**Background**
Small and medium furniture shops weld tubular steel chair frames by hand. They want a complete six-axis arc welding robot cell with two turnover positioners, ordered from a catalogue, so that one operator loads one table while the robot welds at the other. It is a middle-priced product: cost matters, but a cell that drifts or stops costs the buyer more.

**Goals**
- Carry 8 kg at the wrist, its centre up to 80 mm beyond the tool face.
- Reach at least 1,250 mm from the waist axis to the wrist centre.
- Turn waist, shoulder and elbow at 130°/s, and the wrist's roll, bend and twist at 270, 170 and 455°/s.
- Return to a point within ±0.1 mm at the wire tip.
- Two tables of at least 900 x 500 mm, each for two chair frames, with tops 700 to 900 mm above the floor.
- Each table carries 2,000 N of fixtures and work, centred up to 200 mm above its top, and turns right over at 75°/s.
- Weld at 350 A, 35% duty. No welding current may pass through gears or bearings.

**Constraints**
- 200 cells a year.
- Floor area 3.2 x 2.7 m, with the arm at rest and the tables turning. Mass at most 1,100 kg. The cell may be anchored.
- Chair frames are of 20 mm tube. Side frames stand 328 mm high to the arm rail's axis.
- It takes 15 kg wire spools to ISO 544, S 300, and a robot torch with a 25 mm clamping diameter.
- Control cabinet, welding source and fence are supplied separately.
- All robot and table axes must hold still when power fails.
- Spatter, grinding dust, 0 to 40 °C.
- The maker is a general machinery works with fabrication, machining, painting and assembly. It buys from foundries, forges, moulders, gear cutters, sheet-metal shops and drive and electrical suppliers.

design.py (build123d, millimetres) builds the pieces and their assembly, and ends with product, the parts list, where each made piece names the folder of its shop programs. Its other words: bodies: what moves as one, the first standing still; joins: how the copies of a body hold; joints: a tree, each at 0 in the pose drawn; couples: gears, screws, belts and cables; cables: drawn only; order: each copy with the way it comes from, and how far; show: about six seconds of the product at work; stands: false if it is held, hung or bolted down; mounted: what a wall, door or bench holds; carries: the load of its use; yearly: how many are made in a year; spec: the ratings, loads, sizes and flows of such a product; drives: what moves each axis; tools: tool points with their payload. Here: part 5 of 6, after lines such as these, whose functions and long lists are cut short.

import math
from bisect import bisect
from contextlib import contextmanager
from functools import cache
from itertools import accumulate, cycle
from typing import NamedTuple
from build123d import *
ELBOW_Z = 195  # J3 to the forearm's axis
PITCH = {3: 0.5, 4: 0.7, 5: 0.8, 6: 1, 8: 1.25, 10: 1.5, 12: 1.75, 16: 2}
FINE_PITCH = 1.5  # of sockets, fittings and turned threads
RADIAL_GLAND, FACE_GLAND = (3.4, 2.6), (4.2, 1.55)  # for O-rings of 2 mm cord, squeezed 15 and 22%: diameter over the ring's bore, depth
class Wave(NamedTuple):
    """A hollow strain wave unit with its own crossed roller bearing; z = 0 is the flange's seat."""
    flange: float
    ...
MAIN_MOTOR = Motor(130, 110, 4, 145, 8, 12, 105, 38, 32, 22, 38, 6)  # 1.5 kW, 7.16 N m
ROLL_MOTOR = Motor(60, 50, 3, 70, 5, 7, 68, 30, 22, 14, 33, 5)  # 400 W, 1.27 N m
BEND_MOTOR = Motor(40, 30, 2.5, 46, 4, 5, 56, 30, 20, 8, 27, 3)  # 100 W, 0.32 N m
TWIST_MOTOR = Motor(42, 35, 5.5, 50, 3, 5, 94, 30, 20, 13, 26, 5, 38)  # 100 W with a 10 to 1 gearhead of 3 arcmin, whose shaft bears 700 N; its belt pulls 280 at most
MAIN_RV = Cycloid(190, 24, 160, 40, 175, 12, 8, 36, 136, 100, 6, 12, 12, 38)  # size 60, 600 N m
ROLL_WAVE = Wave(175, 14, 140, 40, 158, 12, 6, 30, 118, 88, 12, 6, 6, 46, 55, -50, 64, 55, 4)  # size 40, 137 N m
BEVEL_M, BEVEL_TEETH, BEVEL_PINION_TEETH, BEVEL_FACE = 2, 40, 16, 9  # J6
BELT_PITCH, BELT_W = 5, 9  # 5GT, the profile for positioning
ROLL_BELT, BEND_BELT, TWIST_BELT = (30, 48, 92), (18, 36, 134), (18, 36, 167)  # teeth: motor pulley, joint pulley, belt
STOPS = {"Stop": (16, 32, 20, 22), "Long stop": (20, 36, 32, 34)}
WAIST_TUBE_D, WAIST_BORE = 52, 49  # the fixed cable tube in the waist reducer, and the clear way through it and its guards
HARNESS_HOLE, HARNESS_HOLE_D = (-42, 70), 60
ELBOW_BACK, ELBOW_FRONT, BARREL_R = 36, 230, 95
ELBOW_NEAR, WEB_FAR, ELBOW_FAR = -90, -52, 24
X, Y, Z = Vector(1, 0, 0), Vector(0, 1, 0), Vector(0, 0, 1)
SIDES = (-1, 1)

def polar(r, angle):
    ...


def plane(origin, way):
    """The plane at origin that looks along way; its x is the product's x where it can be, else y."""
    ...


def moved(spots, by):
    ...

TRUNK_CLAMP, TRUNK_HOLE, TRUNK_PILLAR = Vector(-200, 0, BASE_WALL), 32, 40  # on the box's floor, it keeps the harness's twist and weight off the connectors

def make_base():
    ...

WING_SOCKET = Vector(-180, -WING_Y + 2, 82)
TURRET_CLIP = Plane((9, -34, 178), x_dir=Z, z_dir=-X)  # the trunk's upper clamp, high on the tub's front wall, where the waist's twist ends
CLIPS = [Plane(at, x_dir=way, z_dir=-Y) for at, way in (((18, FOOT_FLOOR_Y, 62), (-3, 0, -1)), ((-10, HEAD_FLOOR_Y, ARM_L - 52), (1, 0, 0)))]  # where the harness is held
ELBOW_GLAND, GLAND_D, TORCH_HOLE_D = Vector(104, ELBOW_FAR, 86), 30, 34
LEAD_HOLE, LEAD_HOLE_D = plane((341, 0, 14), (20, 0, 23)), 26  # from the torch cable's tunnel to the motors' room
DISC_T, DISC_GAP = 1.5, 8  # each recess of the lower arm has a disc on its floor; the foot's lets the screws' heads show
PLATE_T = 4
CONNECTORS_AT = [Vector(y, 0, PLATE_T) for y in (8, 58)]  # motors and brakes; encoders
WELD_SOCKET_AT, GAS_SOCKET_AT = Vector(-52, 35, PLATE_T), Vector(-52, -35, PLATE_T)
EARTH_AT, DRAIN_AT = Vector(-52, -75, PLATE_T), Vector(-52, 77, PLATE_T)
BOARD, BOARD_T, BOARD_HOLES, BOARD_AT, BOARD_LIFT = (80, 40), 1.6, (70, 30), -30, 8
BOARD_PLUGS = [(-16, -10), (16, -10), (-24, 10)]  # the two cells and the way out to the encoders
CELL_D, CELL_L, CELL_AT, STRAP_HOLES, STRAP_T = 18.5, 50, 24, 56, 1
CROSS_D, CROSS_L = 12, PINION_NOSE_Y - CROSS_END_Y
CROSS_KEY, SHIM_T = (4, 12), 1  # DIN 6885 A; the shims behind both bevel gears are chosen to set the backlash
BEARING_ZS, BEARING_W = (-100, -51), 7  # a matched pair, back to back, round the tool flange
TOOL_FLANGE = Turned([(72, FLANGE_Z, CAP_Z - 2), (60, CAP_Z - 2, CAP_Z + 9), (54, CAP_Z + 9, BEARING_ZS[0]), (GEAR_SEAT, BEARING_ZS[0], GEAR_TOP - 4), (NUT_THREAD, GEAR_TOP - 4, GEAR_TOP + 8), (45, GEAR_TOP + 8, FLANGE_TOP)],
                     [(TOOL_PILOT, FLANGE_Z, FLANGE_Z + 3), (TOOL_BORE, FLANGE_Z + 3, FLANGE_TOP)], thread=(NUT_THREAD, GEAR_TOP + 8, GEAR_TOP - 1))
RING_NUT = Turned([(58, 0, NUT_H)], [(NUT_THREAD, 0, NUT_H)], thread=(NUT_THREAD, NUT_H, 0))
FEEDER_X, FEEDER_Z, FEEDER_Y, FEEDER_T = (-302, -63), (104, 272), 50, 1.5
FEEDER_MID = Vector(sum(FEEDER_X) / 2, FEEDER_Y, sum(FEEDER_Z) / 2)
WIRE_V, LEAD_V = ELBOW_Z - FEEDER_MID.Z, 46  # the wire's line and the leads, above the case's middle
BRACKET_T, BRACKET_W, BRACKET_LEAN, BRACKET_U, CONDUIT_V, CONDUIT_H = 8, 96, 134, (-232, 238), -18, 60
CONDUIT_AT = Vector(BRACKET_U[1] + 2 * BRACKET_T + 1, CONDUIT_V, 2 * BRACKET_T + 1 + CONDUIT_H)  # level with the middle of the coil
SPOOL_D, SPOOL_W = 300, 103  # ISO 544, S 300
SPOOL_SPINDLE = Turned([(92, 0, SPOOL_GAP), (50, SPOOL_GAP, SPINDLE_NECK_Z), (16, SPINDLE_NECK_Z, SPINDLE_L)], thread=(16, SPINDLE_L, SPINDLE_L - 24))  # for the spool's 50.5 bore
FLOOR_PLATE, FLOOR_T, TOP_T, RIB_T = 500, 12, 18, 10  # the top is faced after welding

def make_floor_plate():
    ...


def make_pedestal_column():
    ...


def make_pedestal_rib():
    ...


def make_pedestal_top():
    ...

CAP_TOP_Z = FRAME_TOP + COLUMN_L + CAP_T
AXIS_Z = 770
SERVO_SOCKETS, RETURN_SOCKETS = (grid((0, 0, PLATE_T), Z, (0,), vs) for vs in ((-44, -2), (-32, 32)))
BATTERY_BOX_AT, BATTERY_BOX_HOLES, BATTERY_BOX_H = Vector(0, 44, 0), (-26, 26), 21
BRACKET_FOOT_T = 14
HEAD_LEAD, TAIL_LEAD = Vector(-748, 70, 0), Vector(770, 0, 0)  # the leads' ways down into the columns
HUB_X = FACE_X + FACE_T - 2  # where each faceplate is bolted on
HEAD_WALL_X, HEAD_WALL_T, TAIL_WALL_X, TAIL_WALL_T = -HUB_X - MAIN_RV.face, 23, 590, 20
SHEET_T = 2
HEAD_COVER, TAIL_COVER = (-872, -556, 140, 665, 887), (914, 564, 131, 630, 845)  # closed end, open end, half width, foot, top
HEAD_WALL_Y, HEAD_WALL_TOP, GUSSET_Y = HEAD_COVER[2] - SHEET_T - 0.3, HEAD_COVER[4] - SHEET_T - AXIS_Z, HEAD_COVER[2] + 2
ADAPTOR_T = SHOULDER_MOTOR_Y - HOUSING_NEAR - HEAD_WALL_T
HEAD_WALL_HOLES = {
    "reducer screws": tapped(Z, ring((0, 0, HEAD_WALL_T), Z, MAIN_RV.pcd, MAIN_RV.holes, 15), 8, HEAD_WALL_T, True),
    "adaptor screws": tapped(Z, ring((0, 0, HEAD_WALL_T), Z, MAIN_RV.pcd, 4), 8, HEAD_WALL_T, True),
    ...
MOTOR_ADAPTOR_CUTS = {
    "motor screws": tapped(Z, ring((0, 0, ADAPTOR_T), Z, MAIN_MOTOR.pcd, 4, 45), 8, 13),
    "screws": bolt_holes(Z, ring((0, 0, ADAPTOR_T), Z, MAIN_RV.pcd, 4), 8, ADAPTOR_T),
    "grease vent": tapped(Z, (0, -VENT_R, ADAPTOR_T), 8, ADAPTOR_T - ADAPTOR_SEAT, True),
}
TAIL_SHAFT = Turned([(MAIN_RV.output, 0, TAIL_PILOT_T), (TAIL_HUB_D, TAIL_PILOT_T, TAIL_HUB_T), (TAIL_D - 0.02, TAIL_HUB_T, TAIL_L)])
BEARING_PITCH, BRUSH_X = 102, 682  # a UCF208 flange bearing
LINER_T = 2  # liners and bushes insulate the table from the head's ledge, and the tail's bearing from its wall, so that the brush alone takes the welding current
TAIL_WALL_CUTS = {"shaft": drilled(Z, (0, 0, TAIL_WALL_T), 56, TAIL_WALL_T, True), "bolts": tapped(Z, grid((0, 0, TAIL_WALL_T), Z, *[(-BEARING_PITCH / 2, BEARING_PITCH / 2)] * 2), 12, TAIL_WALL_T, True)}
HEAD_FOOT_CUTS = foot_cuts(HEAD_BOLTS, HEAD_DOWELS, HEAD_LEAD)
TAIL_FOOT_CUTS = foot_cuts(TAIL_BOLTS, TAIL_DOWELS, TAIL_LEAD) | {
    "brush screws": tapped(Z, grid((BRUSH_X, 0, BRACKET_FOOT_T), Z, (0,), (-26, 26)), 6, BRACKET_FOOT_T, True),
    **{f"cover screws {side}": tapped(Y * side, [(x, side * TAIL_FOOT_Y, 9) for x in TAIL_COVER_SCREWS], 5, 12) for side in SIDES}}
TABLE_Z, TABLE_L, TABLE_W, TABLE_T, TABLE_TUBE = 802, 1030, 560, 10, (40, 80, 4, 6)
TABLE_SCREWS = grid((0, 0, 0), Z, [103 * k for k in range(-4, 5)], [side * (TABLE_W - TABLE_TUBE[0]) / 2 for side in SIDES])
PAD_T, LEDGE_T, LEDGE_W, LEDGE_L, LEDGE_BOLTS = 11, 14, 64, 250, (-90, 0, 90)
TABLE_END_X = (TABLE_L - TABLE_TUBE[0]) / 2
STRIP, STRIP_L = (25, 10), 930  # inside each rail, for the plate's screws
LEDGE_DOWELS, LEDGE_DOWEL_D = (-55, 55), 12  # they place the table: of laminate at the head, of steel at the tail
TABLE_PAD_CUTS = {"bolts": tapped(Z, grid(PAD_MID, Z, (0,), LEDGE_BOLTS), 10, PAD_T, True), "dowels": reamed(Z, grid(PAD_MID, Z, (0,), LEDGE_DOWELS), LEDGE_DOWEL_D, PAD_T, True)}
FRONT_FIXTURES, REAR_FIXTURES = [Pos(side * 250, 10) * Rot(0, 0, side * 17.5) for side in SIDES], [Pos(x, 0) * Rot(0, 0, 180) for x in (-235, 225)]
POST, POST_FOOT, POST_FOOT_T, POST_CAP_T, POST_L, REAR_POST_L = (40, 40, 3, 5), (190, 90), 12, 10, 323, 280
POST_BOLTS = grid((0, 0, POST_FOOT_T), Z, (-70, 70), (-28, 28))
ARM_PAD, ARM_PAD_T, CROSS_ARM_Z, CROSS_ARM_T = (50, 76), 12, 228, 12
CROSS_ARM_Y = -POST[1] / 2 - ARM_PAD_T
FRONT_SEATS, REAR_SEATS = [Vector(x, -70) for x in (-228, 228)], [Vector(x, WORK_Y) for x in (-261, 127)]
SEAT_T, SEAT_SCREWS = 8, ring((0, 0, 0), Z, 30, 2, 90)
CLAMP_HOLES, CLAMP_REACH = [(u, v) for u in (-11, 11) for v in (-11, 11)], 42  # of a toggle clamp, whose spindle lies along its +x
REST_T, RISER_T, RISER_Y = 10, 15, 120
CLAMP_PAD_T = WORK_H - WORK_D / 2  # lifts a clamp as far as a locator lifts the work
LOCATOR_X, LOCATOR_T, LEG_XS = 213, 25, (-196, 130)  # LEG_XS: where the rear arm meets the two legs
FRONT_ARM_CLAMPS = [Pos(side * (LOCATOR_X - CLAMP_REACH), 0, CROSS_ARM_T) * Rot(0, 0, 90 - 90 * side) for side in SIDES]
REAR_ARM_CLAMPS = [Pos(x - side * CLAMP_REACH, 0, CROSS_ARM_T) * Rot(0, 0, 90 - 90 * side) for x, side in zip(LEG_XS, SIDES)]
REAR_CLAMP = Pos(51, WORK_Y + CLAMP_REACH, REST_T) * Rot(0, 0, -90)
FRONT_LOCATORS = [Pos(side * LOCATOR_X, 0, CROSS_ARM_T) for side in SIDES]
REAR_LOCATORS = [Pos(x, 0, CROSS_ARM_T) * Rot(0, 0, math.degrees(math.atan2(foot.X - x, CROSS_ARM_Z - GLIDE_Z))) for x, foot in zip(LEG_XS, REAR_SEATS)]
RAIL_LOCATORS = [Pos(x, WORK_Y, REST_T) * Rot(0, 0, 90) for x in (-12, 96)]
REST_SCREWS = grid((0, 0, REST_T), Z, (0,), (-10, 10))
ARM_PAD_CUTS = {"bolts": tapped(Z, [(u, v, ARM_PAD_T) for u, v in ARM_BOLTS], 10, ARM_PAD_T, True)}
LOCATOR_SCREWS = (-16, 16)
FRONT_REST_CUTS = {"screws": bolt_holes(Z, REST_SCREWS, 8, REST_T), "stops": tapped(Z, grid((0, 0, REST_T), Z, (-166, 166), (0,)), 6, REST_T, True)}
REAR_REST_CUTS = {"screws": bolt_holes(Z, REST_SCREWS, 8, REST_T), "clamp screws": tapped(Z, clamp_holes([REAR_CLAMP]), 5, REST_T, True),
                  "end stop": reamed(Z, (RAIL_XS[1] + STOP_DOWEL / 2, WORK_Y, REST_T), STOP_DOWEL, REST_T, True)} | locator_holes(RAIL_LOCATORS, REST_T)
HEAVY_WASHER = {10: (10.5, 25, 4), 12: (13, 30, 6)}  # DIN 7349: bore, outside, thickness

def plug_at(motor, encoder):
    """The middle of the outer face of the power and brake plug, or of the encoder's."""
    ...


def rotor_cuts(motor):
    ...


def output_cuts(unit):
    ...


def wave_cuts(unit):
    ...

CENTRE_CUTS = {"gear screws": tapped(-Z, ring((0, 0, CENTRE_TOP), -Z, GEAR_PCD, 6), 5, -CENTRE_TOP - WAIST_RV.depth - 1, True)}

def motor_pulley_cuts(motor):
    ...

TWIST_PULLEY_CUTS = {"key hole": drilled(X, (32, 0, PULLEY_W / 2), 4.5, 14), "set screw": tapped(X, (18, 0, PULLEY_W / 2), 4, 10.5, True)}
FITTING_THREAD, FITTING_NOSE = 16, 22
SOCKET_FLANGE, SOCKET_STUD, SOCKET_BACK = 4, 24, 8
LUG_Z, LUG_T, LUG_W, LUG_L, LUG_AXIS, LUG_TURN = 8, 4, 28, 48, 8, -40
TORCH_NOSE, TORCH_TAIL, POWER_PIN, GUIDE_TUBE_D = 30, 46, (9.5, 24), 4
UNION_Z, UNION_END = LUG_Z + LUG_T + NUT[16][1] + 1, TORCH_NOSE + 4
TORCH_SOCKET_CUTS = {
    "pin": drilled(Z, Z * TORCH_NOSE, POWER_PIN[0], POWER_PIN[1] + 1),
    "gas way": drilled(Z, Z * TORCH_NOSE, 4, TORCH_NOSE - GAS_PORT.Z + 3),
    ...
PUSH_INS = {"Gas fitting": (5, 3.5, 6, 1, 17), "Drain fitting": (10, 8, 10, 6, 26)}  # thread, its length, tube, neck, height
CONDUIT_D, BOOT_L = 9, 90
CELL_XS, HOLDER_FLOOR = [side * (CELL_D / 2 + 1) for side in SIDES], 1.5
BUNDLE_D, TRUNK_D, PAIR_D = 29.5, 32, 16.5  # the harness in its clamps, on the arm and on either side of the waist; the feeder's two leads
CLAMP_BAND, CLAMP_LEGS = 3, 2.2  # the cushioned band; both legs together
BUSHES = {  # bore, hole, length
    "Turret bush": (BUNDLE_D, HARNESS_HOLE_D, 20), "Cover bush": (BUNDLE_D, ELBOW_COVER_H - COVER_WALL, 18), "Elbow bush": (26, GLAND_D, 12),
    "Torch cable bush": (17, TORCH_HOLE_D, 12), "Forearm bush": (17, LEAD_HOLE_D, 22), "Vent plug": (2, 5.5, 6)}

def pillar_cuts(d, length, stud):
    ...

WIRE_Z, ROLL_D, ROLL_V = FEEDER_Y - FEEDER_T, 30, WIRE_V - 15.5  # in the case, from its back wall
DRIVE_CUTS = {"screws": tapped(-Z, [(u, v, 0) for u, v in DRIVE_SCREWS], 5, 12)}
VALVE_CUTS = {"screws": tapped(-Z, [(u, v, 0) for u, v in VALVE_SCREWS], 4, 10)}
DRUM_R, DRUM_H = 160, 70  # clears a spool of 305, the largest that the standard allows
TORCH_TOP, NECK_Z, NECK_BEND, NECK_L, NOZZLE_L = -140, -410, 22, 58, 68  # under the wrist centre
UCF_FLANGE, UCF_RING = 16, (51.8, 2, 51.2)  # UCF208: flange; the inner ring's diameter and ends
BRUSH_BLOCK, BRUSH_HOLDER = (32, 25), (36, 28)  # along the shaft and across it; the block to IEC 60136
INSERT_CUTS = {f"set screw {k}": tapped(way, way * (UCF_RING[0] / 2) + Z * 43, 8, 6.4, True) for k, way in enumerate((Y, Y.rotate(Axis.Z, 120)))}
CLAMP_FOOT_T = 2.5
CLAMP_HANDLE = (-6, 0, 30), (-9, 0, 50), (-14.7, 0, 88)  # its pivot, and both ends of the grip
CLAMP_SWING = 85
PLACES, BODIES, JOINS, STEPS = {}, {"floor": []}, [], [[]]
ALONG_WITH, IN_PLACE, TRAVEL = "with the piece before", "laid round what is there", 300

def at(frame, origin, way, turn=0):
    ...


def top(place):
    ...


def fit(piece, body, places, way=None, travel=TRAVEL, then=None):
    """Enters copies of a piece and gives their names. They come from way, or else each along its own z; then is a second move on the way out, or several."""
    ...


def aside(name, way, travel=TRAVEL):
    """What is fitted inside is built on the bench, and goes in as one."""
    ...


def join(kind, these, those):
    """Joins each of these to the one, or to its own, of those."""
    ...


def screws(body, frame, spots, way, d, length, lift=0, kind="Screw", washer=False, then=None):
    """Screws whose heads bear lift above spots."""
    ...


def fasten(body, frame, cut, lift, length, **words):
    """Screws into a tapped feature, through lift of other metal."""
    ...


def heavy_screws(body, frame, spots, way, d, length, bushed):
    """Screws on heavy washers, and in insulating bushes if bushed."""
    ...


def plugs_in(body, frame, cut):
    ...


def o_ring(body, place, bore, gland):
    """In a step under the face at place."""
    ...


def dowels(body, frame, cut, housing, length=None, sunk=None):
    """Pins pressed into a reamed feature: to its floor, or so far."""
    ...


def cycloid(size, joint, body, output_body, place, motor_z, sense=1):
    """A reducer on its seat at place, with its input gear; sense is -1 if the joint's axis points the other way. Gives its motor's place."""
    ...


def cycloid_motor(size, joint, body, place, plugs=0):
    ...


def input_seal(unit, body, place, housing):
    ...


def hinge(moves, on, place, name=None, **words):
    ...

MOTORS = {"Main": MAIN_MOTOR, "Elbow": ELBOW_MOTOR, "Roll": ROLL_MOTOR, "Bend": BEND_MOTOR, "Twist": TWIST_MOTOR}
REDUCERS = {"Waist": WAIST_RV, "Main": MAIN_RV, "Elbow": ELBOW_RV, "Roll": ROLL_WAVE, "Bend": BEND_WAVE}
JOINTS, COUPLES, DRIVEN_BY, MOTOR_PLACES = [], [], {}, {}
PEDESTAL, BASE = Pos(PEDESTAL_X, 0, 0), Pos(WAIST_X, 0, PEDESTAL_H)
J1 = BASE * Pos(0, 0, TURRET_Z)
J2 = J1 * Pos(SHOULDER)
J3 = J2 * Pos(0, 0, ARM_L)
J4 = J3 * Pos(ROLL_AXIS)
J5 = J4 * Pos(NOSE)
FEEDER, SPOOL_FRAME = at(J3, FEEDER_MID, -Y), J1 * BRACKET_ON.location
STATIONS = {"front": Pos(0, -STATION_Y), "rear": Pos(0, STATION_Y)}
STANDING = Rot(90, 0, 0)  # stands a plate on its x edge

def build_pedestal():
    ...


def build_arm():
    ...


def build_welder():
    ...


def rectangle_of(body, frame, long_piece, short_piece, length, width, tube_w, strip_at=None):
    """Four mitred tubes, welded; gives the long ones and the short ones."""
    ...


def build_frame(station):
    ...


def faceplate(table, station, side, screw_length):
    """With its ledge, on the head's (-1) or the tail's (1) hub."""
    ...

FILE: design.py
def build_stocks(table, station):
    floor, seat_place = station * Pos(0, 0, CAP_TOP_Z), at(station, (HEAD_WALL_X, 0, AXIS_Z), X)
    hinge(table, "floor", seat_place, range=[-180, 180])
    with aside(f"{table} headstock", Z):
        foot = fit("Head foot", "floor", floor)
        wall_ = join("weld", fit("Head wall", "floor", seat_place * Pos(0, 0, -HEAD_WALL_T), Z), foot)
        gussets = [floor * Pos(HEAD_WALL_X - HEAD_WALL_T, y, BRACKET_FOOT_T) * Rot(0, 0, 180) * STANDING for y in (-GUSSET_Y - RIB_T, GUSSET_Y)]
        join("weld", join("weld", fit("Bracket gusset", "floor", gussets, Z), foot), wall_)
        adaptor_place = seat_place * Pos(0, 0, -HEAD_WALL_T) * Rot(180, 0, 0)
        motor_place = cycloid("Main", table, "floor", table, seat_place, -HEAD_WALL_T - ADAPTOR_T)
        with aside(f"{table} adaptor", -X):
            input_seal(MAIN_RV, "floor", seat_place, fit("Motor adaptor", "floor", adaptor_place))
            o_ring("floor", seat_place * Pos(0, 0, -HEAD_WALL_T), MAIN_RV.body, RADIAL_GLAND)
        screws("floor", adaptor_place, MOTOR_ADAPTOR_CUTS["screws"].spots, Z, 8, 50)
        cycloid_motor("Main", table, "floor", motor_place)
        plugs_in("floor", adaptor_place, MOTOR_ADAPTOR_CUTS["grease vent"])
        faceplate(table, station, -1, 35)
    screws("floor", floor, HEAD_FOOT_CUTS["bolts"].spots, Z, 12, 30, washer=True)
    dowels("floor", floor, HEAD_FOOT_CUTS["dowels"], foot, 24, 24)
    with aside(f"{table} tailstock", Z):
        foot, wall_place = fit("Tail foot", "floor", floor), at(station, (TAIL_WALL_X, 0, AXIS_Z), X)
        join("weld", fit("Tail wall", "floor", wall_place, Z), foot)
        fit("Bearing liner", "floor", wall_place * Pos(0, 0, TAIL_WALL_T))
        housing = wall_place * Pos(0, 0, TAIL_WALL_T + LINER_T)
        fit("Bearing housing", "floor", housing)
        fit("Bearing insert", table, housing, ALONG_WITH)
        heavy_screws("floor", wall_place, moved(TAIL_WALL_CUTS["bolts"].spots, Z * (LINER_T + UCF_FLANGE)), Z, 12, 40, True)
        fit("Earth brush", "floor", floor * Pos(BRUSH_X, 0, BRACKET_FOOT_T), X)
        fasten("floor", floor, TAIL_FOOT_CUTS["brush screws"], 6, 16)
        fit("Tail shaft", table, at(station, (HUB_X, 0, AXIS_Z), X), -X)
        faceplate(table, station, 1, 30)
    screws("floor", floor, TAIL_FOOT_CUTS["bolts"].spots, Z, 12, 30, washer=True)
    dowels("floor", floor, TAIL_FOOT_CUTS["dowels"], foot, 24, 24)


def close_stocks(table, station):
    """The tail shaft is locked in its bearing where the table's dowels have put it; then the covers go on."""
    floor, seat_place = station * Pos(0, 0, CAP_TOP_Z), at(station, (HEAD_WALL_X, 0, AXIS_Z), X)
    for cut in INSERT_CUTS.values():
        fasten(table, PLACES["Bearing insert"][-1], cut, TAIL_SHAFT.outer[-1][0] / 2 + 6 - UCF_RING[0] / 2, 6, kind="Set screw")
    fit("Head cover", "floor", station * Pos(HEAD_COVER[1], 0, HEAD_COVER[4] - SHEET_T) * Rot(0, 0, 180))
    fasten("floor", seat_place * Pos(0, 0, -HEAD_WALL_T), HEAD_WALL_HOLES["cover screws"], SHEET_T + 0.3, 10, kind="Button screw")
    fit("Tail cover", "floor", station * Pos(TAIL_COVER[1], 0, TAIL_COVER[4] - SHEET_T))
    for side in SIDES:
        fasten("floor", floor, TAIL_FOOT_CUTS[f"cover screws {side}"], SHEET_T + 0.3, 10, kind="Button screw")


def toggle_clamp(table, place, length):
    """Gives the names of its bar and its grip."""
    body = f"clamp {len(PLACES.get('Toggle clamp', [])) + 1}"
    foot = fit("Toggle clamp", table, place, travel=100)
    moving = fit("Clamp bar", body, place, ALONG_WITH) + fit("Clamp grip", body, place, ALONG_WITH)
    screws(table, place, CLAMP_HOLES, Z, 5, length, CLAMP_FOOT_T, then=top(place) * TRAVEL)
    hinge(body, table, at(place, CLAMP_HANDLE[0], -Y), range=[0, CLAMP_SWING], holds_by=foot + moving[:1])
    return moving


def work_holders(table, plate, thickness, locators, clamps, then=None):
    """Locators, and clamps on their pads; gives the clamps' moving parts."""
    moving = []
    for spot in locators:
        fit("Locator", table, plate * spot * Pos(0, LOCATOR_T / 2) * STANDING, top(plate), 60)
        screws(table, plate * spot, [(u, 0, 0) for u in LOCATOR_SCREWS], -Z, 5, 20, thickness, then=then)
    for spot in clamps:
        fit("Clamp pad", table, plate * spot, travel=60)
        moving += toggle_clamp(table, plate * spot * Pos(0, 0, CLAMP_PAD_T), 20)
    return moving


def build_fixture(table, place, front):
    end, length = ("Front", POST_L) if front else ("Rear", REAR_POST_L)
    cap_place, arm = place * Pos(0, 0, POST_FOOT_T + length), at(place, (0, CROSS_ARM_Y, CROSS_ARM_Z), -Y)
    rest, pad = cap_place * Pos(0, 0, POST_CAP_T), arm * Pos(0, 0, -ARM_PAD_T)
    with aside(f"fixture {len(PLACES.get('Post foot', [])) + 1}", Z):
        foot = fit("Post foot", table, place)
        post = join("weld", fit(f"{end} post", table, place * Pos(0, 0, POST_FOOT_T + length / 2)), foot)
        join("weld", fit(f"{end} cap", table, cap_place) + fit("Arm pad", table, pad), post)
    screws(table, place, POST_BOLTS, Z, 10, 25, washer=True)
    for spot in FRONT_SEATS if front else REAR_SEATS:
        fit("Leg seat", table, place * Pos(spot), travel=40)
        screws(table, place * Pos(spot), SEAT_SCREWS, Z, 5, 16, SEAT_T, "Sunk screw")
    shelf = fit(f"{end} rest", table, rest)
    screws(table, rest, REST_SCREWS, Z, 8, 20)
    if front:
        fasten(table, rest, FRONT_REST_CUTS["stops"], 0, 10)
        riser = rest * Pos(0, RISER_Y)
        fit("Clamp riser", table, riser)
        moving = toggle_clamp(table, riser * Pos(0, 0, RISER_T) * Rot(0, 0, 90), 25)
    else:
        dowels(table, rest, REAR_REST_CUTS["end stop"], shelf, 40)
        moving = work_holders(table, rest, REST_T, RAIL_LOCATORS, [REAR_CLAMP])
    fit(f"{end} cross arm", table, arm, travel=60)
    fasten(table, pad, ARM_PAD_CUTS["bolts"], CROSS_ARM_T, 25, washer=True)
    moving += work_holders(table, arm, CROSS_ARM_T, *((FRONT_LOCATORS, FRONT_ARM_CLAMPS) if front else (REAR_LOCATORS, REAR_ARM_CLAMPS)), then=-top(arm) * TRAVEL)
    if not front:  # the work is laid in aslant, while the clamps are open
        fit("Chair side", table, place, (top(arm) + Z).normalized(), 150)
        STEPS[-1][-1]["aside"] = {name: [round(-30 * v, 4) for v in Plane(PLACES["Clamp bar"][int(name.rpartition("-")[2]) - 1]).x_dir] for name in moving}


def build_table(table, station, front):
    surface = station * Pos(0, 0, TABLE_Z)
    under = surface * Pos(0, 0, -TABLE_T - TABLE_TUBE[1])
    pads = [under * Pos(side * TABLE_END_X, 0, -PAD_T) for side in SIDES]
    for k, (dowel, liner, pad) in enumerate(zip(("Insulating dowel", "Dowel 12x24"), ("Ledge liner", "Ledge shim"), pads), len(PLACES["Ledge"]) - 1):
        join("press", fit(dowel, table, [pad * Pos(0, y, -LINER_T - LEDGE_T) for y in LEDGE_DOWELS], travel=30), [f"Ledge-{k}"])
        fit(liner, table, pad * Pos(0, 0, -LINER_T))
    with aside(table, Z):
        _, ends = rectangle_of(table, under * Pos(0, 0, TABLE_TUBE[1] / 2), "Table rail", "Table end", TABLE_L, TABLE_W, TABLE_TUBE[0], (TABLE_TUBE[1] - STRIP[1]) / 2 - TABLE_TUBE[2])
        join("weld", fit("Table pad", table, pads, -Z), ends)
        fit(f"{'Front' if front else 'Rear'} table plate", table, surface * Pos(0, 0, -TABLE_T))
        screws(table, surface, TABLE_SCREWS, Z, 8, 25, washer=True)
    for pad, bushed in zip(pads, (True, False)):  # at the tail, where the current passes, steel is clamped on steel
        heavy_screws(table, pad, moved(TABLE_PAD_CUTS["bolts"].spots, -Z * (PAD_T + LINER_T + LEDGE_T)), -Z, 10, 30, bushed)
    for spot in FRONT_FIXTURES if front else REAR_FIXTURES:
        build_fixture(table, surface * spot, front)


build_pedestal()
build_arm()
build_welder()
for end_, station_ in STATIONS.items():
    with aside(f"{end_} frame", Z, 700):
        build_frame(station_)
    build_stocks(f"{end_} table", station_)
    build_table(f"{end_} table", station_, end_ == "front")
    close_stocks(f"{end_} table", station_)


# ================================================================ cables
def along(body, frame, *points):
    return [(body, (frame * Pos(*point)).position) for point in points]


def headings(points):
    return [((b - p).normalized() + (p - a).normalized() if 0 < k < len(points) - 1 else b - a).normalized()
            for k, (a, p, b) in enumerate(zip(points[:1] + points, points, points[1:] + points[-1:]))]


def quarter(start, heading, toward, r):
    """Points on the quarter circle that leaves start along heading and ends along toward."""
    return [start + heading * v + toward * (r - u) for u, v in (polar(r, angle) for angle in (0, 30, 60, 90))]


def strand(way, in_trunk, on_arm):
    """The line that runs beside way without twisting. Between the turret's clamp and its bush it changes from one place (u, v) in the bundle's section to the other."""
    ways = headings([point for _, point in way])
    across, line = plane((0, 0, 0), ways[0]).x_dir, []
    for k, ((body, point), heading) in enumerate(zip(way, ways)):
        across = (across - heading * across.dot(heading)).normalized()
        share = min(max((k + 1 - PAST_WAIST) / (PAST_BUSH - PAST_WAIST), 0), 1)
        u, v = (a + (b - a) * share for a, b in zip(in_trunk, on_arm))
        line.append((body, point + (across * u + heading.cross(across) * v) * (SPREAD if k in LOOSE else 1)))
    return line


def cable(d, way, finish="black rubber"):
    return {"d": d, "finish": finish, "through": [[body, [round(v, 1) for v in point], [round(v, 3) for v in heading]] for (body, point), heading in zip(way, headings([p for _, p in way]))]}


def into_plug(rotor, encoder, *before):
    """The last stretch of a motor's lead; before is measured from the plug, in the motor's own axes."""
    body, place, motor = MOTOR_PLACES[f"{rotor} rotor"]
    outlet = Vector(-7, 0, 9) if motor == MAIN_MOTOR and not encoder else Vector()  # a flying lead, which leaves along the motor's side
    return along(body, place * Pos(plug_at(motor, encoder) + outlet), *before, (0, 0, 0))


def into_fitting(body, name):
    _, _, hose, _, height = PUSH_INS[name]
    return along(body, PLACES[name][0], (0, 0, height + 8), (0, 0, height - hose))


# Between its two clamps the trunk is greased and has no tie, so that every lead twists over the whole length: it sags in the base, rises through the waist
# and on past the motor, and bows over under the turret's roof. From the upper clamp the arm's leads go down to the bush, and do not move
MOVING_BEND, FIXED_BEND, TRUNK_LOW = 50, 44, 32  # radii of the trunk's middle; its lowest height in the base
TRUNK_TOP = TURRET_CLIP.from_local_coords((0, 0, CLAMP_BAND + TRUNK_D / 2))
IN_BUSH = Vector(HARNESS_HOLE[0], TRUNK_TOP.Y - 2 * FIXED_BEND, HARNESS_HOLE[1])
TO_BUSH = (IN_BUSH + Y * (2 * FIXED_BEND) - TRUNK_TOP).normalized()
THROUGH_WAIST = (along("floor", BASE, TRUNK_CLAMP + Z * (TRUNK_PILLAR + CLAMP_BAND + TRUNK_D / 2), (-150, 0, 57), (-90, 0, 36), *quarter(Vector(-MOVING_BEND, 0, TRUNK_LOW), X, Z, MOVING_BEND), (0, 0, 120))
                 + along("turret", J1, (0, 0, 16), (-4, 6, 62), (-9, 15, 102), *quarter(TRUNK_TOP, Y, -Z, MOVING_BEND)[::-1]))
DOWN_THE_TUB = along("turret", J1, *quarter(TRUNK_TOP, -Y, TO_BUSH, FIXED_BEND)[1:], *quarter(IN_BUSH, Y, -TO_BUSH, FIXED_BEND)[::-1])
OVER_SHOULDER = along("turret", J1, (-42, -144, 70), (-42, -186, 52), (-22, -222, 12), (36, -246, -6), (100, -250, 8), (150, -250, 58), (166, -244, 126))
FOOT_CLAMP, HEAD_CLAMP = ([tuple(clip.from_local_coords((0, v, DISC_T + CLAMP_BAND + BUNDLE_D / 2))) for v in vs] for clip, vs in zip(CLIPS, ((10, -10), (-10, 10))))
UP_THE_ARM = along("lower arm", J2, (46, -222, -8), *FOOT_CLAMP, (-4, -193, 110), (-45, -185, 190), (-57, -180, 300), (-48, -180, 420), (-20, -181, 482), *HEAD_CLAMP, (-2, -210, 572))
# The arch is a free loop, 650 from clamp to bush, that bellies out from the arm's side. It swings clear of the arm down to -130, the elbow's limit; beyond that it would lean
# on the arm's rounded back and bow down along it, at a radius of about 42
ARCH = along("elbow", J3, (-6, -258, 22), (-55, -264, 57), (-124, -192, 107), (-164, -120, 160), (-130, -104, 211), (-58, -108, 240), (16, -113, 244), (72, -113, 245), (106, -111, 244), (125, -84, 237), (116, -56, 228))
TRUNK_WAY = THROUGH_WAIST + DOWN_THE_TUB + OVER_SHOULDER + UP_THE_ARM + ARCH
PAST_WAIST, PAST_BUSH, AT_ARM, AT_ARCH = accumulate(map(len, (THROUGH_WAIST, DOWN_THE_TUB, OVER_SHOULDER, UP_THE_ARM)))
TO_ARCH = AT_ARCH + 4  # where the feeder's two leads leave the bundle
TIES = (AT_ARM - 1, AT_ARM, AT_ARCH, TO_ARCH - 1)
LOOSE, SPREAD = (*range(AT_ARM - 5, AT_ARM - 1), AT_ARCH + 1, AT_ARCH + 2, TO_ARCH, TO_ARCH + 1), 1.4  # between the ties the bundle opens
THROUGH_ROLL = along("elbow", J4, (124, 0, 0), (150, 0, 0)) + along("forearm", J4, (250, 0, 0), (276, 0, 0))
# Behind the roll tube the wrist's four leads lie in a loose turn round the torch cable, which opens and closes as the forearm rolls: x, radius, angle
ROLL_COIL = [(88, 54, 110), (70, 56, 65), (63, 56, 20), (62, 56, -25), (62, 55, -70), (62, 52, -115), (66, 46, -160), (78, 35, -205), (100, 19, -245)]

# The torch cable bows out sideways under the forearm: 605 lie between its tunnel and the swivel, which reach to both ends of the bend's range at a radius of 60
TORCH_WAY = (along("elbow", J4, (FEEDER_X[1] + UNION_END, 0, 0), (ELBOW_BACK, 0, 0)) + THROUGH_ROLL
             + along("forearm", J4, (339, -2, -14), (400, 10, -29), (455, 44, -24), (508, 78, -10), (564, 84, 19), (618, 54, 32))
             + along("wrist", J5, (-5, 13, 4), (8, -8, -55), (1, -1, -118)) + along("swivel", J5, (0, 0, TORCH_TOP)))
BUNDLE = [("weld", 14), ("elbow", 8), ("elbow encoder", 5), ("roll encoder", 5), ("roll", 6.5), ("bend", 6.5), ("bend encoder", 5), ("twist encoder", 5), ("twist", 6.5), ("gas", 8), ("feeder", 7),
          ("waist", 9), ("shoulder", 9), ("waist encoder", 5), ("shoulder encoder", 5)]
TRUNK_LAYOUT = {  # through the waist all fifteen lie in a circle of 33
    "weld": (0.7, -0.4), "elbow": (7.4, 10.2), "elbow encoder": (1, 9.1), "roll encoder": (-2.9, 13.7), "roll": (-4.7, 8.3), "bend": (-10.9, -3.5), "bend encoder": (-6.3, -6.8), "twist encoder": (-6, -11.8),
    "twist": (-0.4, -10.6), "gas": (6.9, -10.5), "feeder": (12.1, -5.1), "waist": (11.8, 2.9), "shoulder": (-11.3, 4.3), "waist encoder": (2.1, 13.9), "shoulder encoder": (-10.7, -9.2)}


def bundle_layout():
    """On the arm: the welding cable in the middle and ten leads round it."""
    spots, angle = {"weld": (0, 0)}, 20
    for name, d in BUNDLE[1:11]:
        half = math.degrees(math.asin(d / (14 + d)))
        spots[name], angle = polar(7 + d / 2, angle + half), angle + 2 * half
    return spots


def harness():
    spots, plate = TRUNK_LAYOUT | bundle_layout(), PLACES["Connector plate"][0]
    gland = lambda u, v: along("elbow", J3, (100 + u, -28, 170 + v), (102 + u, -24, 118 + v), *((ELBOW_GLAND.X + u, y, ELBOW_GLAND.Z + v) for y in (12, ELBOW_FAR + 6)))
    wrist = lambda u, v: (along("elbow", J4, *((x + u, *polar(r + v, angle)) for x, r, angle in ROLL_COIL))
                          + [(body, point + Vector(0, *polar(12.2, 90 + 5 * u + 5 * v))) for body, point in THROUGH_ROLL]
                          + along("forearm", J4, (314, u, 6 + v)) + along("forearm", J4 * LEAD_HOLE.location, (-v, u, -10), (-v, u, 14)))
    feeder_loop = lambda u: along("elbow", J3, (-188, -96 + u, 174), (-226, -82 + u, 163), (-280, -76 + u, 124), (-345, -56 + u, 122), (-374, -36 + u, 170), (-366, -16 + u, 222), (-336, u, 236), (FEEDER_X[0], u, FEEDER_MID.Z + LEAD_V))
    ends = {  # how many points of the trunk each lead follows, and its way from there
        "waist": (PAST_WAIST, along("turret", J1, (-31, -60, 168), (-48, -73, 144), (-51, -69, 100), (-46, -66, 50), (-61, -73, 28), (-85, -77, 25), (-102, -76, 38)) + into_plug("waist", False)),
        "waist encoder": (PAST_WAIST, along("turret", J1, (-19, -48, 158), (-42, -57, 151), (-52, -68, 153), (-59, -81, 156), (-71, -89, 159), (-85, -85, 160), (-91, -73, 159)) + into_plug("waist", True)),
        "shoulder": (PAST_WAIST, along("turret", J1, (4, -55, 166), (8, -69, 140), (20, -64, 104), (56, -44, 70), (105, -20, 66), (137, -16, 104)) + into_plug("shoulder", False, (9, 0, 33))),
        "shoulder encoder": (PAST_WAIST, along("turret", J1, (2, -62, 180), (6, -82, 148), (16, -78, 108), (52, -54, 82), (95, -22, 76), (122, -22, 106), (121, -14, 138))
                             + into_plug("shoulder", True, (14, 0, 100), (12, 0, 24))),
        "elbow": (None, gland(-8, -3) + into_plug("elbow", False, (48, 48, -36), (30, 6, -8))), "elbow encoder": (None, gland(-7, 5) + into_plug("elbow", True, (56, 62, 4), (30, 10, 0))),
        "roll": (None, gland(6, 6.5) + into_plug("roll", False, (60, -62, 38), (32, -8, 6))), "roll encoder": (None, gland(-1, 9) + into_plug("roll", True, (62, -62, 76), (34, -8, 12))),
        "bend": (None, wrist(-4, 3.5) + into_plug("bend", False, (16, 4, -10))), "bend encoder": (None, wrist(4, 3.5) + into_plug("bend", True, (18, 4, 2))),
        "twist": (None, wrist(-4, -3.5) + into_plug("twist", False, (14, -4, -4))), "twist encoder": (None, wrist(4, -3.5) + into_plug("twist", True, (16, -4, 6))),
        "weld": (None, gland(3.5, -4.5) + along("elbow", J3, (108, 60, 84), (92, 92, 88), (46, 106, 94), (-6, 102, 110), (-38, 76, 132))
                 + along("elbow", PLACES["Cable lug"][0], *((LUG_L + x, 0, LUG_AXIS) for x in (8, -6)))),
        "gas": (TO_ARCH, feeder_loop(-4.2) + along("elbow", J3, (-280, -8, 222), (-272, -10, 180), (-262, -4, 146), (-240, 6, 136))),
        "feeder": (PAST_WAIST, along("turret", J1, (-32, -60, 180), (-56, -83, 168), (-92, -92, 132), (-138, -82, 92), (-172, -106, 82), tuple(WING_SOCKET))),
    }
    cables = []
    for k, (name, d) in enumerate(BUNDLE):
        socket = {"weld": WELD_SOCKET_AT, "gas": GAS_SOCKET_AT}.get(name) or CONNECTORS_AT[name.endswith("encoder")] + Y * (4.5 * k - 32)
        start = along("floor", plate * Pos(socket), (0, 0, -{"weld": SOCKET_STUD, "gas": FITTING_THREAD}.get(name, 14)), (0, 0, -50))
        cables.append(cable(d, start + strand(TRUNK_WAY, TRUNK_LAYOUT[name], spots[name])[:ends[name][0]] + ends[name][1]))
    lead = along("turret", J1, (WING_SOCKET.X, -158, 60), (-178, -176, 10), (-130, -216, -16), (-40, -250, -20)) + strand(TRUNK_WAY, TRUNK_LAYOUT["feeder"], spots["feeder"])[PAST_BUSH + 4:TO_ARCH] + feeder_loop(4)
    cables.append(cable(7, lead + along("elbow", J3, (-270, -10, 238), (-200, -20, 232), (-153, -21, 228))))
    cables.append(cable(4, along("elbow", J3, (-153, -26, 222), (-190, -28, 190), (-222, -22, 152), (-227, -7, 138))))  # to the gas valve
    cables.append(cable(6, along("elbow", J3, (-214, 8, 136), (-170, 2, 134), (-124, 0, 134), (-103, 0, 143)) + into_fitting("elbow", "Gas fitting")))  # gas, from the valve to the torch socket
    cables.append(cable(16, TORCH_WAY))
    cables.append(cable(4, along("flange", J5, (17, 0, -326), (42, -6, -332), (58, -8, -304), (44, -6, -276), (17, 0, -280))))  # the collision sensor's contact
    cables.append(cable(8, along("flange", J5, (-8, -16, -318), (-20, -28, -296), (-12, -27, -250), (-2, -24, -206), (0, -12, -176))))  # its lead to the swivel's slip rings
    signal = at(J3, (FEEDER_X[1], 0, FEEDER_MID.Z + LEAD_V), X)
    cables.append(cable(4, along("elbow", J4, (22, 0, 6), (-4, 0, 28)) + along("elbow", signal, (0, 0, FITTING_NOSE + 12), (0, 0, FITTING_NOSE))))  # the torch cable's two control cores
    cables.append(cable(4, along("elbow", signal, (0, 0, -FITTING_THREAD), (8, 2, -40), (2, 22, -72)) + along("elbow", J3, (-160, -14, 246), (-153, -17, 228))))  # and on to the feeder's lead
    boot = SPOOL_FRAME * Pos(CONDUIT_AT)  # the conduit is 2 m long, and its loop leans out to the spool's side
    loop = along("turret", boot, (BOOT_L - 30, 0, 0), (BOOT_L + 40, 0, 0)) + along("turret", J1, (-821, 290, 644)) + along("lower arm", J2, (-1221, 440, 578), (-1301, 440, 758), (-1214, 380, 873))
    cables.append(cable(CONDUIT_D, loop + along("elbow", J3, (-996, 260, 331), (-753, 130, 302), (-513, 20, 227), (FEEDER_X[0] - BOOT_L, 0, ELBOW_Z), (FEEDER_X[0] - 40, 0, ELBOW_Z))))
    off_coil = [(*polar(SPOOL_D / 2 - 11.5, -60), 0), (*polar(DRUM_R, -30), 0), (BRACKET_U[1] - 22, CONDUIT_V - 8, 0), (CONDUIT_AT.X - FITTING_THREAD, CONDUIT_V, 0), (CONDUIT_AT.X, CONDUIT_V, 0)]
    cables.append(cable(1, along("turret", SPOOL_FRAME * Pos(0, 0, CONDUIT_AT.Z), *off_coil), "copper"))  # the wire
    cables.append(cable(3.6, along("floor", plate * Pos(EARTH_AT), (18, 0, -PLATE_T - 2.8), (30, 0, -PLATE_T - 6), (48, 8, -26), (58, 22, -26), (60, 26, -14)), "#7fb428 plastic"))  # earth
    drain = along("floor", plate * Pos(DRAIN_AT), (0, 0, -FITTING_THREAD), (0, 0, -60)) + along("floor", BASE, (-200, -56, 50), (-34, -46, 56), (2, -43, 70))
    cables.append(cable(10, drain + into_fitting("floor", "Drain fitting"), "white plastic"))  # the waist's grease drain
    board = at(PLACES["Battery panel"][0], (0, BOARD_AT, -BOARD_LIFT), -Z) * Pos(1, 0, BOARD_T + 6)
    for x, (u, v) in zip(CELL_XS, BOARD_PLUGS):
        cables.append(cable(2.5, along("floor", board, (x, BOARD_AT - CELL_AT + CELL_L / 2 - 6, 5), (x, -26, 18), (u, v - 3, 14), (u, v, 0)), "red plastic"))
    cables.append(cable(3, along("floor", board * Pos(*BOARD_PLUGS[2]), (0, 0, 0), (0, 0, 16)) + along("floor", plate * Pos(CONNECTORS_AT[1]), (0, -34, -34), (0, -34, -14))))
    for k, (end, station) in enumerate(STATIONS.items()):
        for side, lead_at, piece, sockets, stud_l in ((-1, HEAD_LEAD, "Servo plate", SERVO_SOCKETS, FITTING_THREAD), (1, TAIL_LEAD, "Return plate", RETURN_SOCKETS, SOCKET_STUD)):
            for encoder, spot in enumerate(sockets):
                u = 7 - 14 * encoder
                way = along("floor", PLACES[piece][k] * Pos(spot), (0, 0, -stud_l), (2 * u, -14, -stud_l - 36)) + along("floor", station, *((lead_at.X + u, lead_at.Y, CAP_TOP_Z + z) for z in (-24, 24)))
                if side < 0:
                    cables.append(cable((9, 5)[encoder], way + into_plug(f"{end} table", encoder, *(((30, -44, 0), (24, -8, 0)) if encoder else ((8, -56, 42), (2, -10, 34))))))
                else:  # welding return
                    cables.append(cable(12, way + along("floor", station, (742, 2 * u, 700 + u), (BRUSH_X + BRUSH_HOLDER[0] / 2, u, 706 + u))))
        from_box = along("floor", PLACES["Battery box"][k], (0, 0, BATTERY_BOX_H), (0, 0, BATTERY_BOX_H + 12))
        to_socket = along("floor", PLACES["Servo plate"][k] * Pos(SERVO_SOCKETS[1] - Z * FITTING_THREAD), (0, 25, -40), (0, 5, -20), (0, 3.5, 0))
        cables.append(cable(2.5, from_box + to_socket, "red plastic"))  # both poles of the table's battery, to the encoder's socket
    return cables


for k_ in TIES:
    fit("Cable tie", TRUNK_WAY[k_][0], plane(TRUNK_WAY[k_][1], headings([point for _, point in TRUNK_WAY])[k_]).location * Rot(0, 0, 180), IN_PLACE)
fit("Small cable tie", "elbow", at(J3, (-374, -36, 170), (-0.2, 0.4, 0.9)), IN_PLACE)


# ================================================================ the parts list
ARM_BLUE, FRAME_BLUE, YELLOW, BLACK, GREY = "#1478e6 paint", "#1250d2 paint", "#fcc400 paint", "black paint", "#e4e4ee paint"
IRON, A356, S235, DC01, AL = "ductile iron", "aluminium A356", "mild steel S235", "steel DC01", "aluminium 6061-T6"
C45, ALLOY, SPRING, POM, NBR, LAMINATE = "steel C45", "alloy steel 42CrMo4", "spring steel", "acetal (POM)", "rubber NBR", "phenolic laminate"
MADE = [
    (IRON, ARM_BLUE, "Base, Gear case, Turret"),
    (A356, ARM_BLUE, "Lower arm, Elbow, Forearm, Wrist body, Forearm cover, Elbow cover, Shoulder dome"),  # in temper T6, as the foundry delivers them
    (AL, ARM_BLUE, "Turret lid, Forearm adaptor, Wrist cap, Zero block"),
    (AL, "aluminium", "Torch ring, Torch strut, Torch clamp, Spool spindle, Brake cup"),
    (S235, ARM_BLUE, "Connector plate, Battery panel"),
    (DC01, ARM_BLUE, "Belt cover, Foot disc, Head disc"),
    (S235, "zinc steel", "Roll motor plate, Wrist motor plate, Gearhead plate, Locator, Leg seat, Front rest, Rear rest, Clamp riser, Clamp pad"),
    (DC01, "zinc steel", "Battery strap, Bearing retainer, Ledge shim"),
    (ALLOY, "bright steel", "Waist gear, Waist pinion"),  # hobbed to size from bar that is quenched and tempered, so that no heat bends the teeth
    (ALLOY, "blackened steel", "Tool flange, Cross shaft, Ring nut, Stop pin, Long stop pin"),
    (C45, "bright steel", "Waist tube, Inner spacer, Outer spacer, Tail shaft"),
    (POM, "white plastic", "Roll tube, Tube guard, Cable guide"),
    (SPRING, "steel", "Brake spring"),
    (NBR, "black rubber", "Forearm gasket, Dome gasket, Lid gasket, Belt gasket, Plate gasket, Panel gasket"),
    (LAMINATE, "#5a3418 plastic", "Ledge liner, Bearing liner, Insulating dowel"),
    ("FR4", "green", "Backup board"),
    (DC01, GREY, "Feeder case, Feeder door"),
    (S235, GREY, "Feeder tray"),
    (DC01, YELLOW, "Head cover, Tail cover"),
    (S235, YELLOW, "Table rail, Table end, Table pad, Tapping strip"),
    (S235, FRAME_BLUE, "Floor plate, Pedestal column, Pedestal rib, Pedestal top, Frame rail, Frame end, Cross tube, Deck plate, Skid, Skid cap, Foot sole, Foot gusset, "
                       "Column, Long rib, Short rib, Head cap, Tail cap, Servo plate, Return plate"),
    (S235, BLACK, "Spool bracket, Head foot, Head wall, Bracket gusset, Motor adaptor, Tail foot, Tail wall, Faceplate, Ledge, Front table plate, Rear table plate, "
                  "Post foot, Front post, Rear post, Front cap, Rear cap, Arm pad, Front cross arm, Rear cross arm"),
]
STANDARDS = {"Screw": "ISO4762", "Button screw": "ISO7380", "Sunk screw": "ISO10642", "Set screw": "ISO4026", "Washer": "ISO7089", "Dowel": "ISO2338"}
SERVO_RATINGS = {  # what it is sold as; grams of stator, rotor, brake and encoder
    "Main": ("1.5 kW, 7.16 N m, 130 frame, oil seal, flying power lead", 4400, 1900, 1200, 300), "Elbow": ("750 W, 2.39 N m, 80 frame", 1800, 550, 550, 200), "Roll": ("400 W, 1.27 N m, 60 frame", 1000, 280, 330, 90),
    "Bend": ("100 W, 0.32 N m, 40 frame", 400, 100, 150, 30), "Twist": ("100 W, 0.32 N m, on a 42 frame 10 to 1 planetary gearhead of 3 arcmin with a 13 mm shaft for 700 N radial", 900, 160, 150, 30)}
REDUCER_RATINGS = {  # what it is sold as; grams of case, output and input
    "Waist": ("hollow cycloidal reducer size 50, 32.54 to 1, 490 N m", 5000, 8600, 450), "Main": ("cycloidal reducer size 60, 121 to 1, 600 N m", 4000, 5000, 300),
    "Elbow": ("cycloidal reducer size 25, 121 to 1, 245 N m", 2000, 2500, 200), "Roll": ("hollow-shaft strain wave reducer with flanged input, size 40, ratio 50, 137 N m", 4200, 2570, 660),
    "Bend": ("hollow-shaft strain wave reducer with flanged input, size 20, ratio 50, 25 N m", 800, 410, 120)}
BEARINGS = {"6801": (12, 21, 5), "6805": (25, 37, BEARING_W), "50x65": (50, 65, BEARING_W), "60x78": (60, 78, 10)}
SEALS = {30: (47, 7), 35: (52, 7), 45: (52, 4), WAIST_TUBE_D: (65, 7), 60: (80, 8)}
SHIMS = {"Pinion shim": (30, 36.9), "Gear shim": (50, 55)}  # each bears on one ring of its bearing only
INSULATING_BUSHES = {10: LEDGE_T - 0.5, 12: UCF_FLANGE - 0.5}  # by the screw: length
FEEDER_PILLAR_L = 2 * FEEDER_Y - 2 * FEEDER_T


def threads(cuts):
    return [{"male": False, "d": cut.size, "pitch": PITCH[cut.size], "from": list(spot), "to": list(spot - cut.way * cut.depth)} for cut in cuts.values() if cut.kind == "tap" for spot in cut.spots]


def stud(d, pitch, length):
    return [{"male": True, "d": d, "pitch": pitch, "from": [0, 0, 0], "to": [0, 0, -length]}]


def bought(sold_as, material, finish, grams, **words):
    return {"bought": sold_as, "material": material, "finish": finish, "grams": round(grams, 1), **{word: value for word, value in words.items() if value}}


def parts_list():
    pieces = {name: {"folder": name.lower().replace(" ", "_"), "material": material, "finish": finish} for material, finish, names in MADE for name in names.split(", ")}
    for name, sizes in (("Tool flange", TOOL_FLANGE), ("Ring nut", RING_NUT), ("Spool spindle", SPOOL_SPINDLE)):
        d, start, end = sizes.thread
        pieces[name]["threads"] = [{"male": sizes != RING_NUT, "d": d, "pitch": FINE_PITCH, "from": [0, 0, start], "to": [0, 0, end]}]
    for name in PLACES:
        kind, _, size = name.rpartition(" ")
        if kind in STANDARDS:
            pieces[name] = {"bought": f"{STANDARDS[kind]} {size}", "finish": "zinc steel"}
        if kind == "Diamond pin":
            d, length = map(int, size.split("x"))
            pieces[name] = bought(f"diamond locating pin {d} x {length}, shank p6, head f7, hardened and ground", "hardened steel", "ground steel", d ** 2 * length / 200)
        if kind == "O-ring":
            pieces[name] = {"bought": f"ORING {size}x2"}
    for stop, (pin, _, outside, height) in STOPS.items():
        pieces[f"{stop} buffer"] = bought(f"polyurethane buffer sleeve {outside} x {pin - 0.5} x {height}", "TPU", "black rubber", (outside ** 2 - pin ** 2) * height / 1000)
    for d, length in INSULATING_BUSHES.items():
        pieces[f"Insulating bush M{d}"] = bought(f"flange insulation sleeve with washer for M{d}, {length:g} long, glass-epoxy G10", "glass-epoxy laminate G10", "#b9c08a plastic", d - 4)
    for d, (bore, outside, t) in HEAVY_WASHER.items():
        pieces[f"Heavy washer M{d}"] = bought(f"heavy washer DIN 7349 M{d}, {outside} x {t}, zinc steel", "steel", "zinc steel", (outside ** 2 - bore ** 2) * t / 162)
    for name, (bore, hole, length) in BUSHES.items():
        pieces[name] = bought(f"split rubber cable bush, bore {bore:g}, for a gap of {hole:g}", "rubber", "black rubber", (hole ** 2 - bore ** 2) * length / 1000)
    for name, (bore, outside) in SHIMS.items():
        pieces[name] = bought(f"precision shim ring {bore} x {outside:.0f} x {SHIM_T}, steel", "steel strip, cold rolled", "steel", (outside ** 2 - bore ** 2) / 162)
    for size, (rating, stator, rotor, brake, encoder) in SERVO_RATINGS.items():
        speeds = "2000 rpm rated, 3000 at most" if size == "Main" else "3000 rpm rated, 5000 at most"
        sold_as = f"AC servo motor 220 V, {rating}, {speeds}, with 24 V brake and absolute encoder"
        pieces |= {f"{size} stator": bought(sold_as, "steel and copper", "black paint", stator), f"{size} brake": bought(sold_as, "steel", "black paint", brake),
                   f"{size} rotor": bought(sold_as, "steel", "bright steel", rotor, threads=threads(rotor_cuts(MOTORS[size]))),
                   f"{size} encoder": bought(sold_as, "aluminium", "#c0281e paint", encoder)}
    for size, (sold_as, case, output, shaft) in REDUCER_RATINGS.items():
        unit = REDUCERS[size]
        name, cuts = (f"{size} wave generator", wave_cuts(unit)) if isinstance(unit, Wave) else ("Centre shaft", CENTRE_CUTS) if size == "Waist" else (f"{size} input gear", {})
        pieces |= {f"{size} reducer case": bought(sold_as, "steel", "blackened steel", case), f"{size} reducer output": bought(sold_as, "steel", "ground steel", output, threads=threads(output_cuts(unit))),
                   name: bought(sold_as, "steel", "ground steel", shaft, threads=threads(cuts))}
    for size, (d, outside, w) in BEARINGS.items():
        kind = {"50x65": "angular contact, matched for light preload", "60x78": "radial"}.get(size, f"radial, {size}-2RS, greased, clearance C3")
        for part in ("Outer", "Inner"):
            pieces[f"{part} ring {size}"] = bought(f"thin section bearing {d} x {outside} x {w}, {kind}", "bearing steel", "ground steel", (outside ** 2 - d ** 2) * w / 470)
    for d, (outside, w) in SEALS.items():
        pieces[f"Shaft seal {d}"] = bought(f"rotary shaft seal {d} x {outside} x {w}, type A, nbr", "rubber", "black rubber", (outside ** 2 - d ** 2) * w / 580)
    for size, teeth in (("Roll", ROLL_BELT), ("Bend", BEND_BELT), ("Twist", TWIST_BELT)):
        sold_as = f"timing belt round-tooth 5 mm (5GT), {BELT_W} wide, endless, {teeth[2] * BELT_PITCH} long, {teeth[2]} teeth"
        pieces[f"{size} belt"] = bought(sold_as, "rubber", "black rubber", 0.153 * teeth[2], flexible=True)
    for name, teeth, bore, grams, cuts in (("Roll motor", ROLL_BELT[0], ROLL_MOTOR.shaft, 60, motor_pulley_cuts(ROLL_MOTOR)), ("Wrist motor", BEND_BELT[0], BEND_MOTOR.shaft, 24, motor_pulley_cuts(BEND_MOTOR)),
                                           ("Gearhead", TWIST_BELT[0], TWIST_MOTOR.shaft, 60, motor_pulley_cuts(TWIST_MOTOR)),
                                           ("Roll", ROLL_BELT[1], ROLL_WAVE.bore, 90, {}), ("Bend", BEND_BELT[1], 21, 72, {}), ("Twist", TWIST_BELT[1], CROSS_D, 230, TWIST_PULLEY_CUTS)):
        metal = ("steel C45", "blackened steel") if name in ("Gearhead", "Twist") else ("aluminium 6061", "aluminium")
        pieces[f"{name} pulley"] = bought(f"timing pulley 5GT, {teeth} teeth, {BELT_W} mm belt, bore {bore}", *metal, grams, threads=threads(cuts))
    torch, drive = "robot MIG torch 350 A at 35% duty, gas cooled, insulated body, 22 degree neck, with endless swivel and collision sensor", "wire drive on an insulating base, with 24 V 80 W gear motor, for 0.8 to 1.2 mm wire"
    clamp, ucf = "toggle clamp, upright handle, 1 kN", "self-aligning ball bearing in a square flange housing, shaft 40"
    weld, pin = "insulated welding cable panel socket 400 A, 13 mm pin, EN 60974-12", "insulated torch power pin socket 400 A, M16 x 1.5, with lug collar, M5 gas port and wire seal"
    fine, live = stud(16, FINE_PITCH, FITTING_THREAD), stud(16, FINE_PITCH, SOCKET_STUD)
    nose_thread = lambda male, low: [{"male": male, "d": 16, "pitch": FINE_PITCH, "from": [0, 0, low], "to": [0, 0, TORCH_NOSE]}]
    for name, (d, length, hose, _, height) in PUSH_INS.items():
        pieces[name] = bought(f"straight push-in fitting M{d} with sealing ring, for {hose} mm tube", "brass", "chrome", hose ** 2 * height / 90, threads=stud(d, PITCH[d], length))
    return pieces | {
        "Nut M6": {"bought": "ISO4032 M6"}, "Nut M16": {"bought": "ISO4035 M16x1.5"}, "Nut M20": {"bought": "ISO4035 M20x1.5"},
        "Toggle clamp": bought(clamp, "steel", "zinc steel", 65), "Clamp bar": bought(clamp, "steel", "zinc steel", 60), "Clamp grip": bought(clamp, "PVC", "#e0141e plastic", 8),
        "Parallel key": bought("parallel key DIN6885 A 4 x 4 x 12, steel C45", "steel C45", "bright steel", 1.4),
        "Ring terminal": bought("bare crimp ring terminal M6, 4-6 mm2", "copper, tinned", "tin", 1.9),
        "Cable clamp": bought("cushioned cable clamp for a 30 bundle, band 15 wide, M6", "zinc steel", "black rubber", 22),
        "Trunk clamp": bought(f"cushioned cable clamp for a {TRUNK_D} bundle, band 15 wide, M6", "zinc steel", "black rubber", 30),
        "Clamp pillar": bought("hexagon standoff M6 x 40, male-female, 10 across flats, steel", "steel", "zinc steel", 26, threads=threads(pillar_cuts(6, TRUNK_PILLAR, 6)) + stud(6, PITCH[6], 6)),
        "Vent plug": bought("rubber breather plug with a dust membrane, for a 5.5 hole", "rubber", "black rubber", 0.2),
        "Bevel gear": bought(f"bevel gear, module {BEVEL_M}, {BEVEL_TEETH} teeth, hardened, lapped with its pinion, bore 50", "hardened steel", "blackened steel", 250),
        "Bevel pinion": bought(f"bevel gear, module {BEVEL_M}, {BEVEL_PINION_TEETH} teeth, hardened, lapped with its gear, bore {CROSS_D}", "hardened steel", "blackened steel", 65),
        "Connector": bought("heavy-duty connector, size 24 bulkhead housing with modular insert, 500 V 40 A", "aluminium", "grey paint", 260),
        "Encoder connector": bought("heavy-duty connector, size 16 bulkhead housing with 72-pole insert, 250 V 10 A", "aluminium", "grey paint", 210),
        "Wing socket": bought("heavy-duty connector with hood, 250 V 10 A, for the feeder's lead", "PC", "black plastic", 70),
        "Weld socket": bought(weld, "brass", "brass", 105, threads=live), "Weld socket bush": bought(weld, "PA6-GF30", "black plastic", 22),
        "Socket washer": bought("cupped insulating washer 32 x 8 for a welding panel socket", "PA6-GF30", "black plastic", 5),
        "Drain socket": bought("bulkhead union for 10 mm tube with a blanking cap, M16 x 1.5", "brass", "brass", 75, threads=fine),
        "Gas socket": bought("gas bulkhead coupling 10 bar, M16 x 1.5", "brass", "brass", 70, threads=fine),
        "Torch socket": bought(pin, "brass", "brass", 110, threads=live + nose_thread(True, LUG_Z) + threads(TORCH_SOCKET_CUTS)), "Torch socket bush": bought(pin, "PA6-GF30", "grey plastic", 9),
        "Torch plug": bought("torch cable power pin 400 A with O-rings and union nut, M16 x 1.5", "brass", "brass", 40, threads=nose_thread(False, UNION_Z)),
        "Cable lug": bought("compression cable lug DIN 46235, M16, 50 mm2, with shrunk sleeve", "copper, tinned", "black plastic", 45),
        "Servo socket": bought("circular servo power panel socket, keyed, 630 V 30 A, M20 x 1.5", "brass", "chrome", 80, threads=stud(20, FINE_PITCH, FITTING_THREAD)),
        "Signal socket": bought("circular signal panel socket, 8-pole, 60 V 2 A, M16 x 1.5", "brass", "chrome", 60, threads=fine),
        "Battery box": bought("encoder battery box with a lithium thionyl chloride cell ER14250, 3.6 V", "PA6", "black plastic", 25),
        "Conduit end": bought("wire conduit coupling with bend relief, M16 x 1.5", "PA6", "black plastic", 30, threads=fine),
        "Large grommet": bought("rubber grommet for a 20 hole", "rubber", "black rubber", 2),
        "Cell": bought("lithium thionyl chloride cell ER18505, 3.6 V 4 Ah, with lead and plug", "steel", "#2a7f3f plastic", 30),
        "Cell holder": bought("holder for two size A cells", "PA6", "black plastic", 35), "Cable tie": bought("cable tie 4.8 x 200", "PA6", "white plastic", 1),
        "Small cable tie": bought("cable tie 4.8 x 120", "PA6", "black plastic", 0.6),
        "Board post": bought("hexagon standoff M3 x 8, male-female, 5.5 across flats, brass", "brass", "brass", 1.6, threads=threads(pillar_cuts(3, BOARD_LIFT, PLATE_T)) + stud(3, PITCH[3], PLATE_T)),
        "Feeder pillar": bought(f"hexagon standoff M4 x {FEEDER_PILLAR_L:g}, female-female, 7 across flats, steel", "steel", "zinc steel", 30, threads=threads(pillar_cuts(4, FEEDER_PILLAR_L, 0))),
        "Wire drive": bought(drive, "aluminium", "dark grey paint", 1700, threads=threads(DRIVE_CUTS)), "Feed roll": bought(drive, "hardened steel", "bright steel", 90),
        "Gas valve": bought("solenoid gas valve 24 V 6 W, 10 bar", "brass", "black plastic", 150, threads=threads(VALVE_CUTS)),
        "Spool": bought("spool S 300 with 15 kg of 1.0 mm welding wire", "steel wire on PS", "copper", 15600),
        "Spool drum": bought("dust cover for a 300 mm spool, drum", "PC", "#1c1c20 plastic", 480), "Spool lid": bought("dust cover for a 300 mm spool, lid", "PC", "#1c1c20 plastic", 460),
        "Torch swivel": bought(torch, "brass", "brass", 100), "Torch body": bought(torch, "brass", "black plastic", 260),
        "Torch coupling": bought(torch, "steel", "chrome", 240), "Collision sensor": bought(torch, "aluminium", "dark grey paint", 160),
        "Neck nut": bought(torch, "brass", "brass", 90), "Torch neck": bought(torch, "copper", "black plastic", 120), "Gas nozzle": bought(torch, "copper", "chrome", 70),
        "Bearing housing": bought(ucf, "cast iron", "green paint", 1620), "Bearing insert": bought(ucf, "bearing steel 100Cr6", "bright steel", 400, threads=threads(INSERT_CUTS)),
        "Earth brush": bought("sprung earth brush, copper graphite {} x {}, in an insulated holder, 400 A".format(*BRUSH_BLOCK), "copper", "copper", 600),
        "Chair side": bought("side frame of a tubular steel chair", "steel", "#5a524a paint", 600, prop=True),
    }


def drive(joint, rotor, rated, peak, speed, **words):
    return {"joint": joint, "by": DRIVEN_BY[f"{rotor} rotor"], "rated": rated, "peak": peak, "speed": speed, "brake": True, **words}


ARM_JOINTS = ("waist", "shoulder", "elbow", "roll", "bend", "twist")
SEAMS = [  # round the top of each chair's leg: approach, start, middle, end, retreat
    [(68.3, -6.6, 29.5, 29, -61.5, -16), (72.9, 0.1, 31.5, 31.3, -70.4, -17.1), (79.1, -6, 42.4, 16.2, -90.2, 0.1), (82, -5.2, 40.7, -14.9, -86.6, 20.1), (84.6, -15, 40, -12, -76.5, 21)],
    [(59.4, -1, 31, 3.5, -87, 5), (59.9, 8.8, 29.2, 12.1, -95.3, 11.2), (55.6, 12.9, 19.1, 25.5, -77.6, -11.8), (49.5, 23.6, 1.8, 33.3, -52.3, -14.5), (45.4, 20, -2, 32, -44, -13)]]
WELD_TILT, WIRE_TURN = -20, -220  # of the rear table; of the feed roll in half a seam
SHOW_TIME, TABLE_SPEED = 6, 75


def welding_show():
    steps = []

    def pose(angles, seconds, others={}, **words):
        time = sum(step["seconds"] for step in steps) + seconds
        turnover = min(180, round(TABLE_SPEED * min(time, SHOW_TIME - time)))
        steps.append({"move": dict(zip(ARM_JOINTS, angles)) | {"front table": turnover} | others, "seconds": seconds, **words})

    for k, (approach, start, *seam, retreat) in enumerate(SEAMS):
        pose(approach, 0.5 if k else 1.2, {"rear table": WELD_TILT})
        pose(start, 0.3)
        for half, angles in enumerate(seam, 2 * k + 1):
            pose(angles, 0.45, {"feed": WIRE_TURN * half, "spool": round(-WIRE_TURN * half * ROLL_D / SPOOL_D)}, steady=True)
        pose(retreat, 0.3)
    pose((0,) * 6, 1.3, {"rear table": 0})
    return steps


if __name__ == "__main__":
    assembly = Compound(children=[
        *[place * make_floor_plate() for place in PLACES["Floor plate"]],  # Floor plate
        *[place * make_pedestal_column() for place in PLACES["Pedestal column"]],  # Pedestal column
        *[place * make_pedestal_rib() for place in PLACES["Pedestal rib"]],  # Pedestal rib
        *[place * make_pedestal_top() for place in PLACES["Pedestal top"]],  # Pedestal top
        *[place * make_base() for place in PLACES["Base"]],  # Base
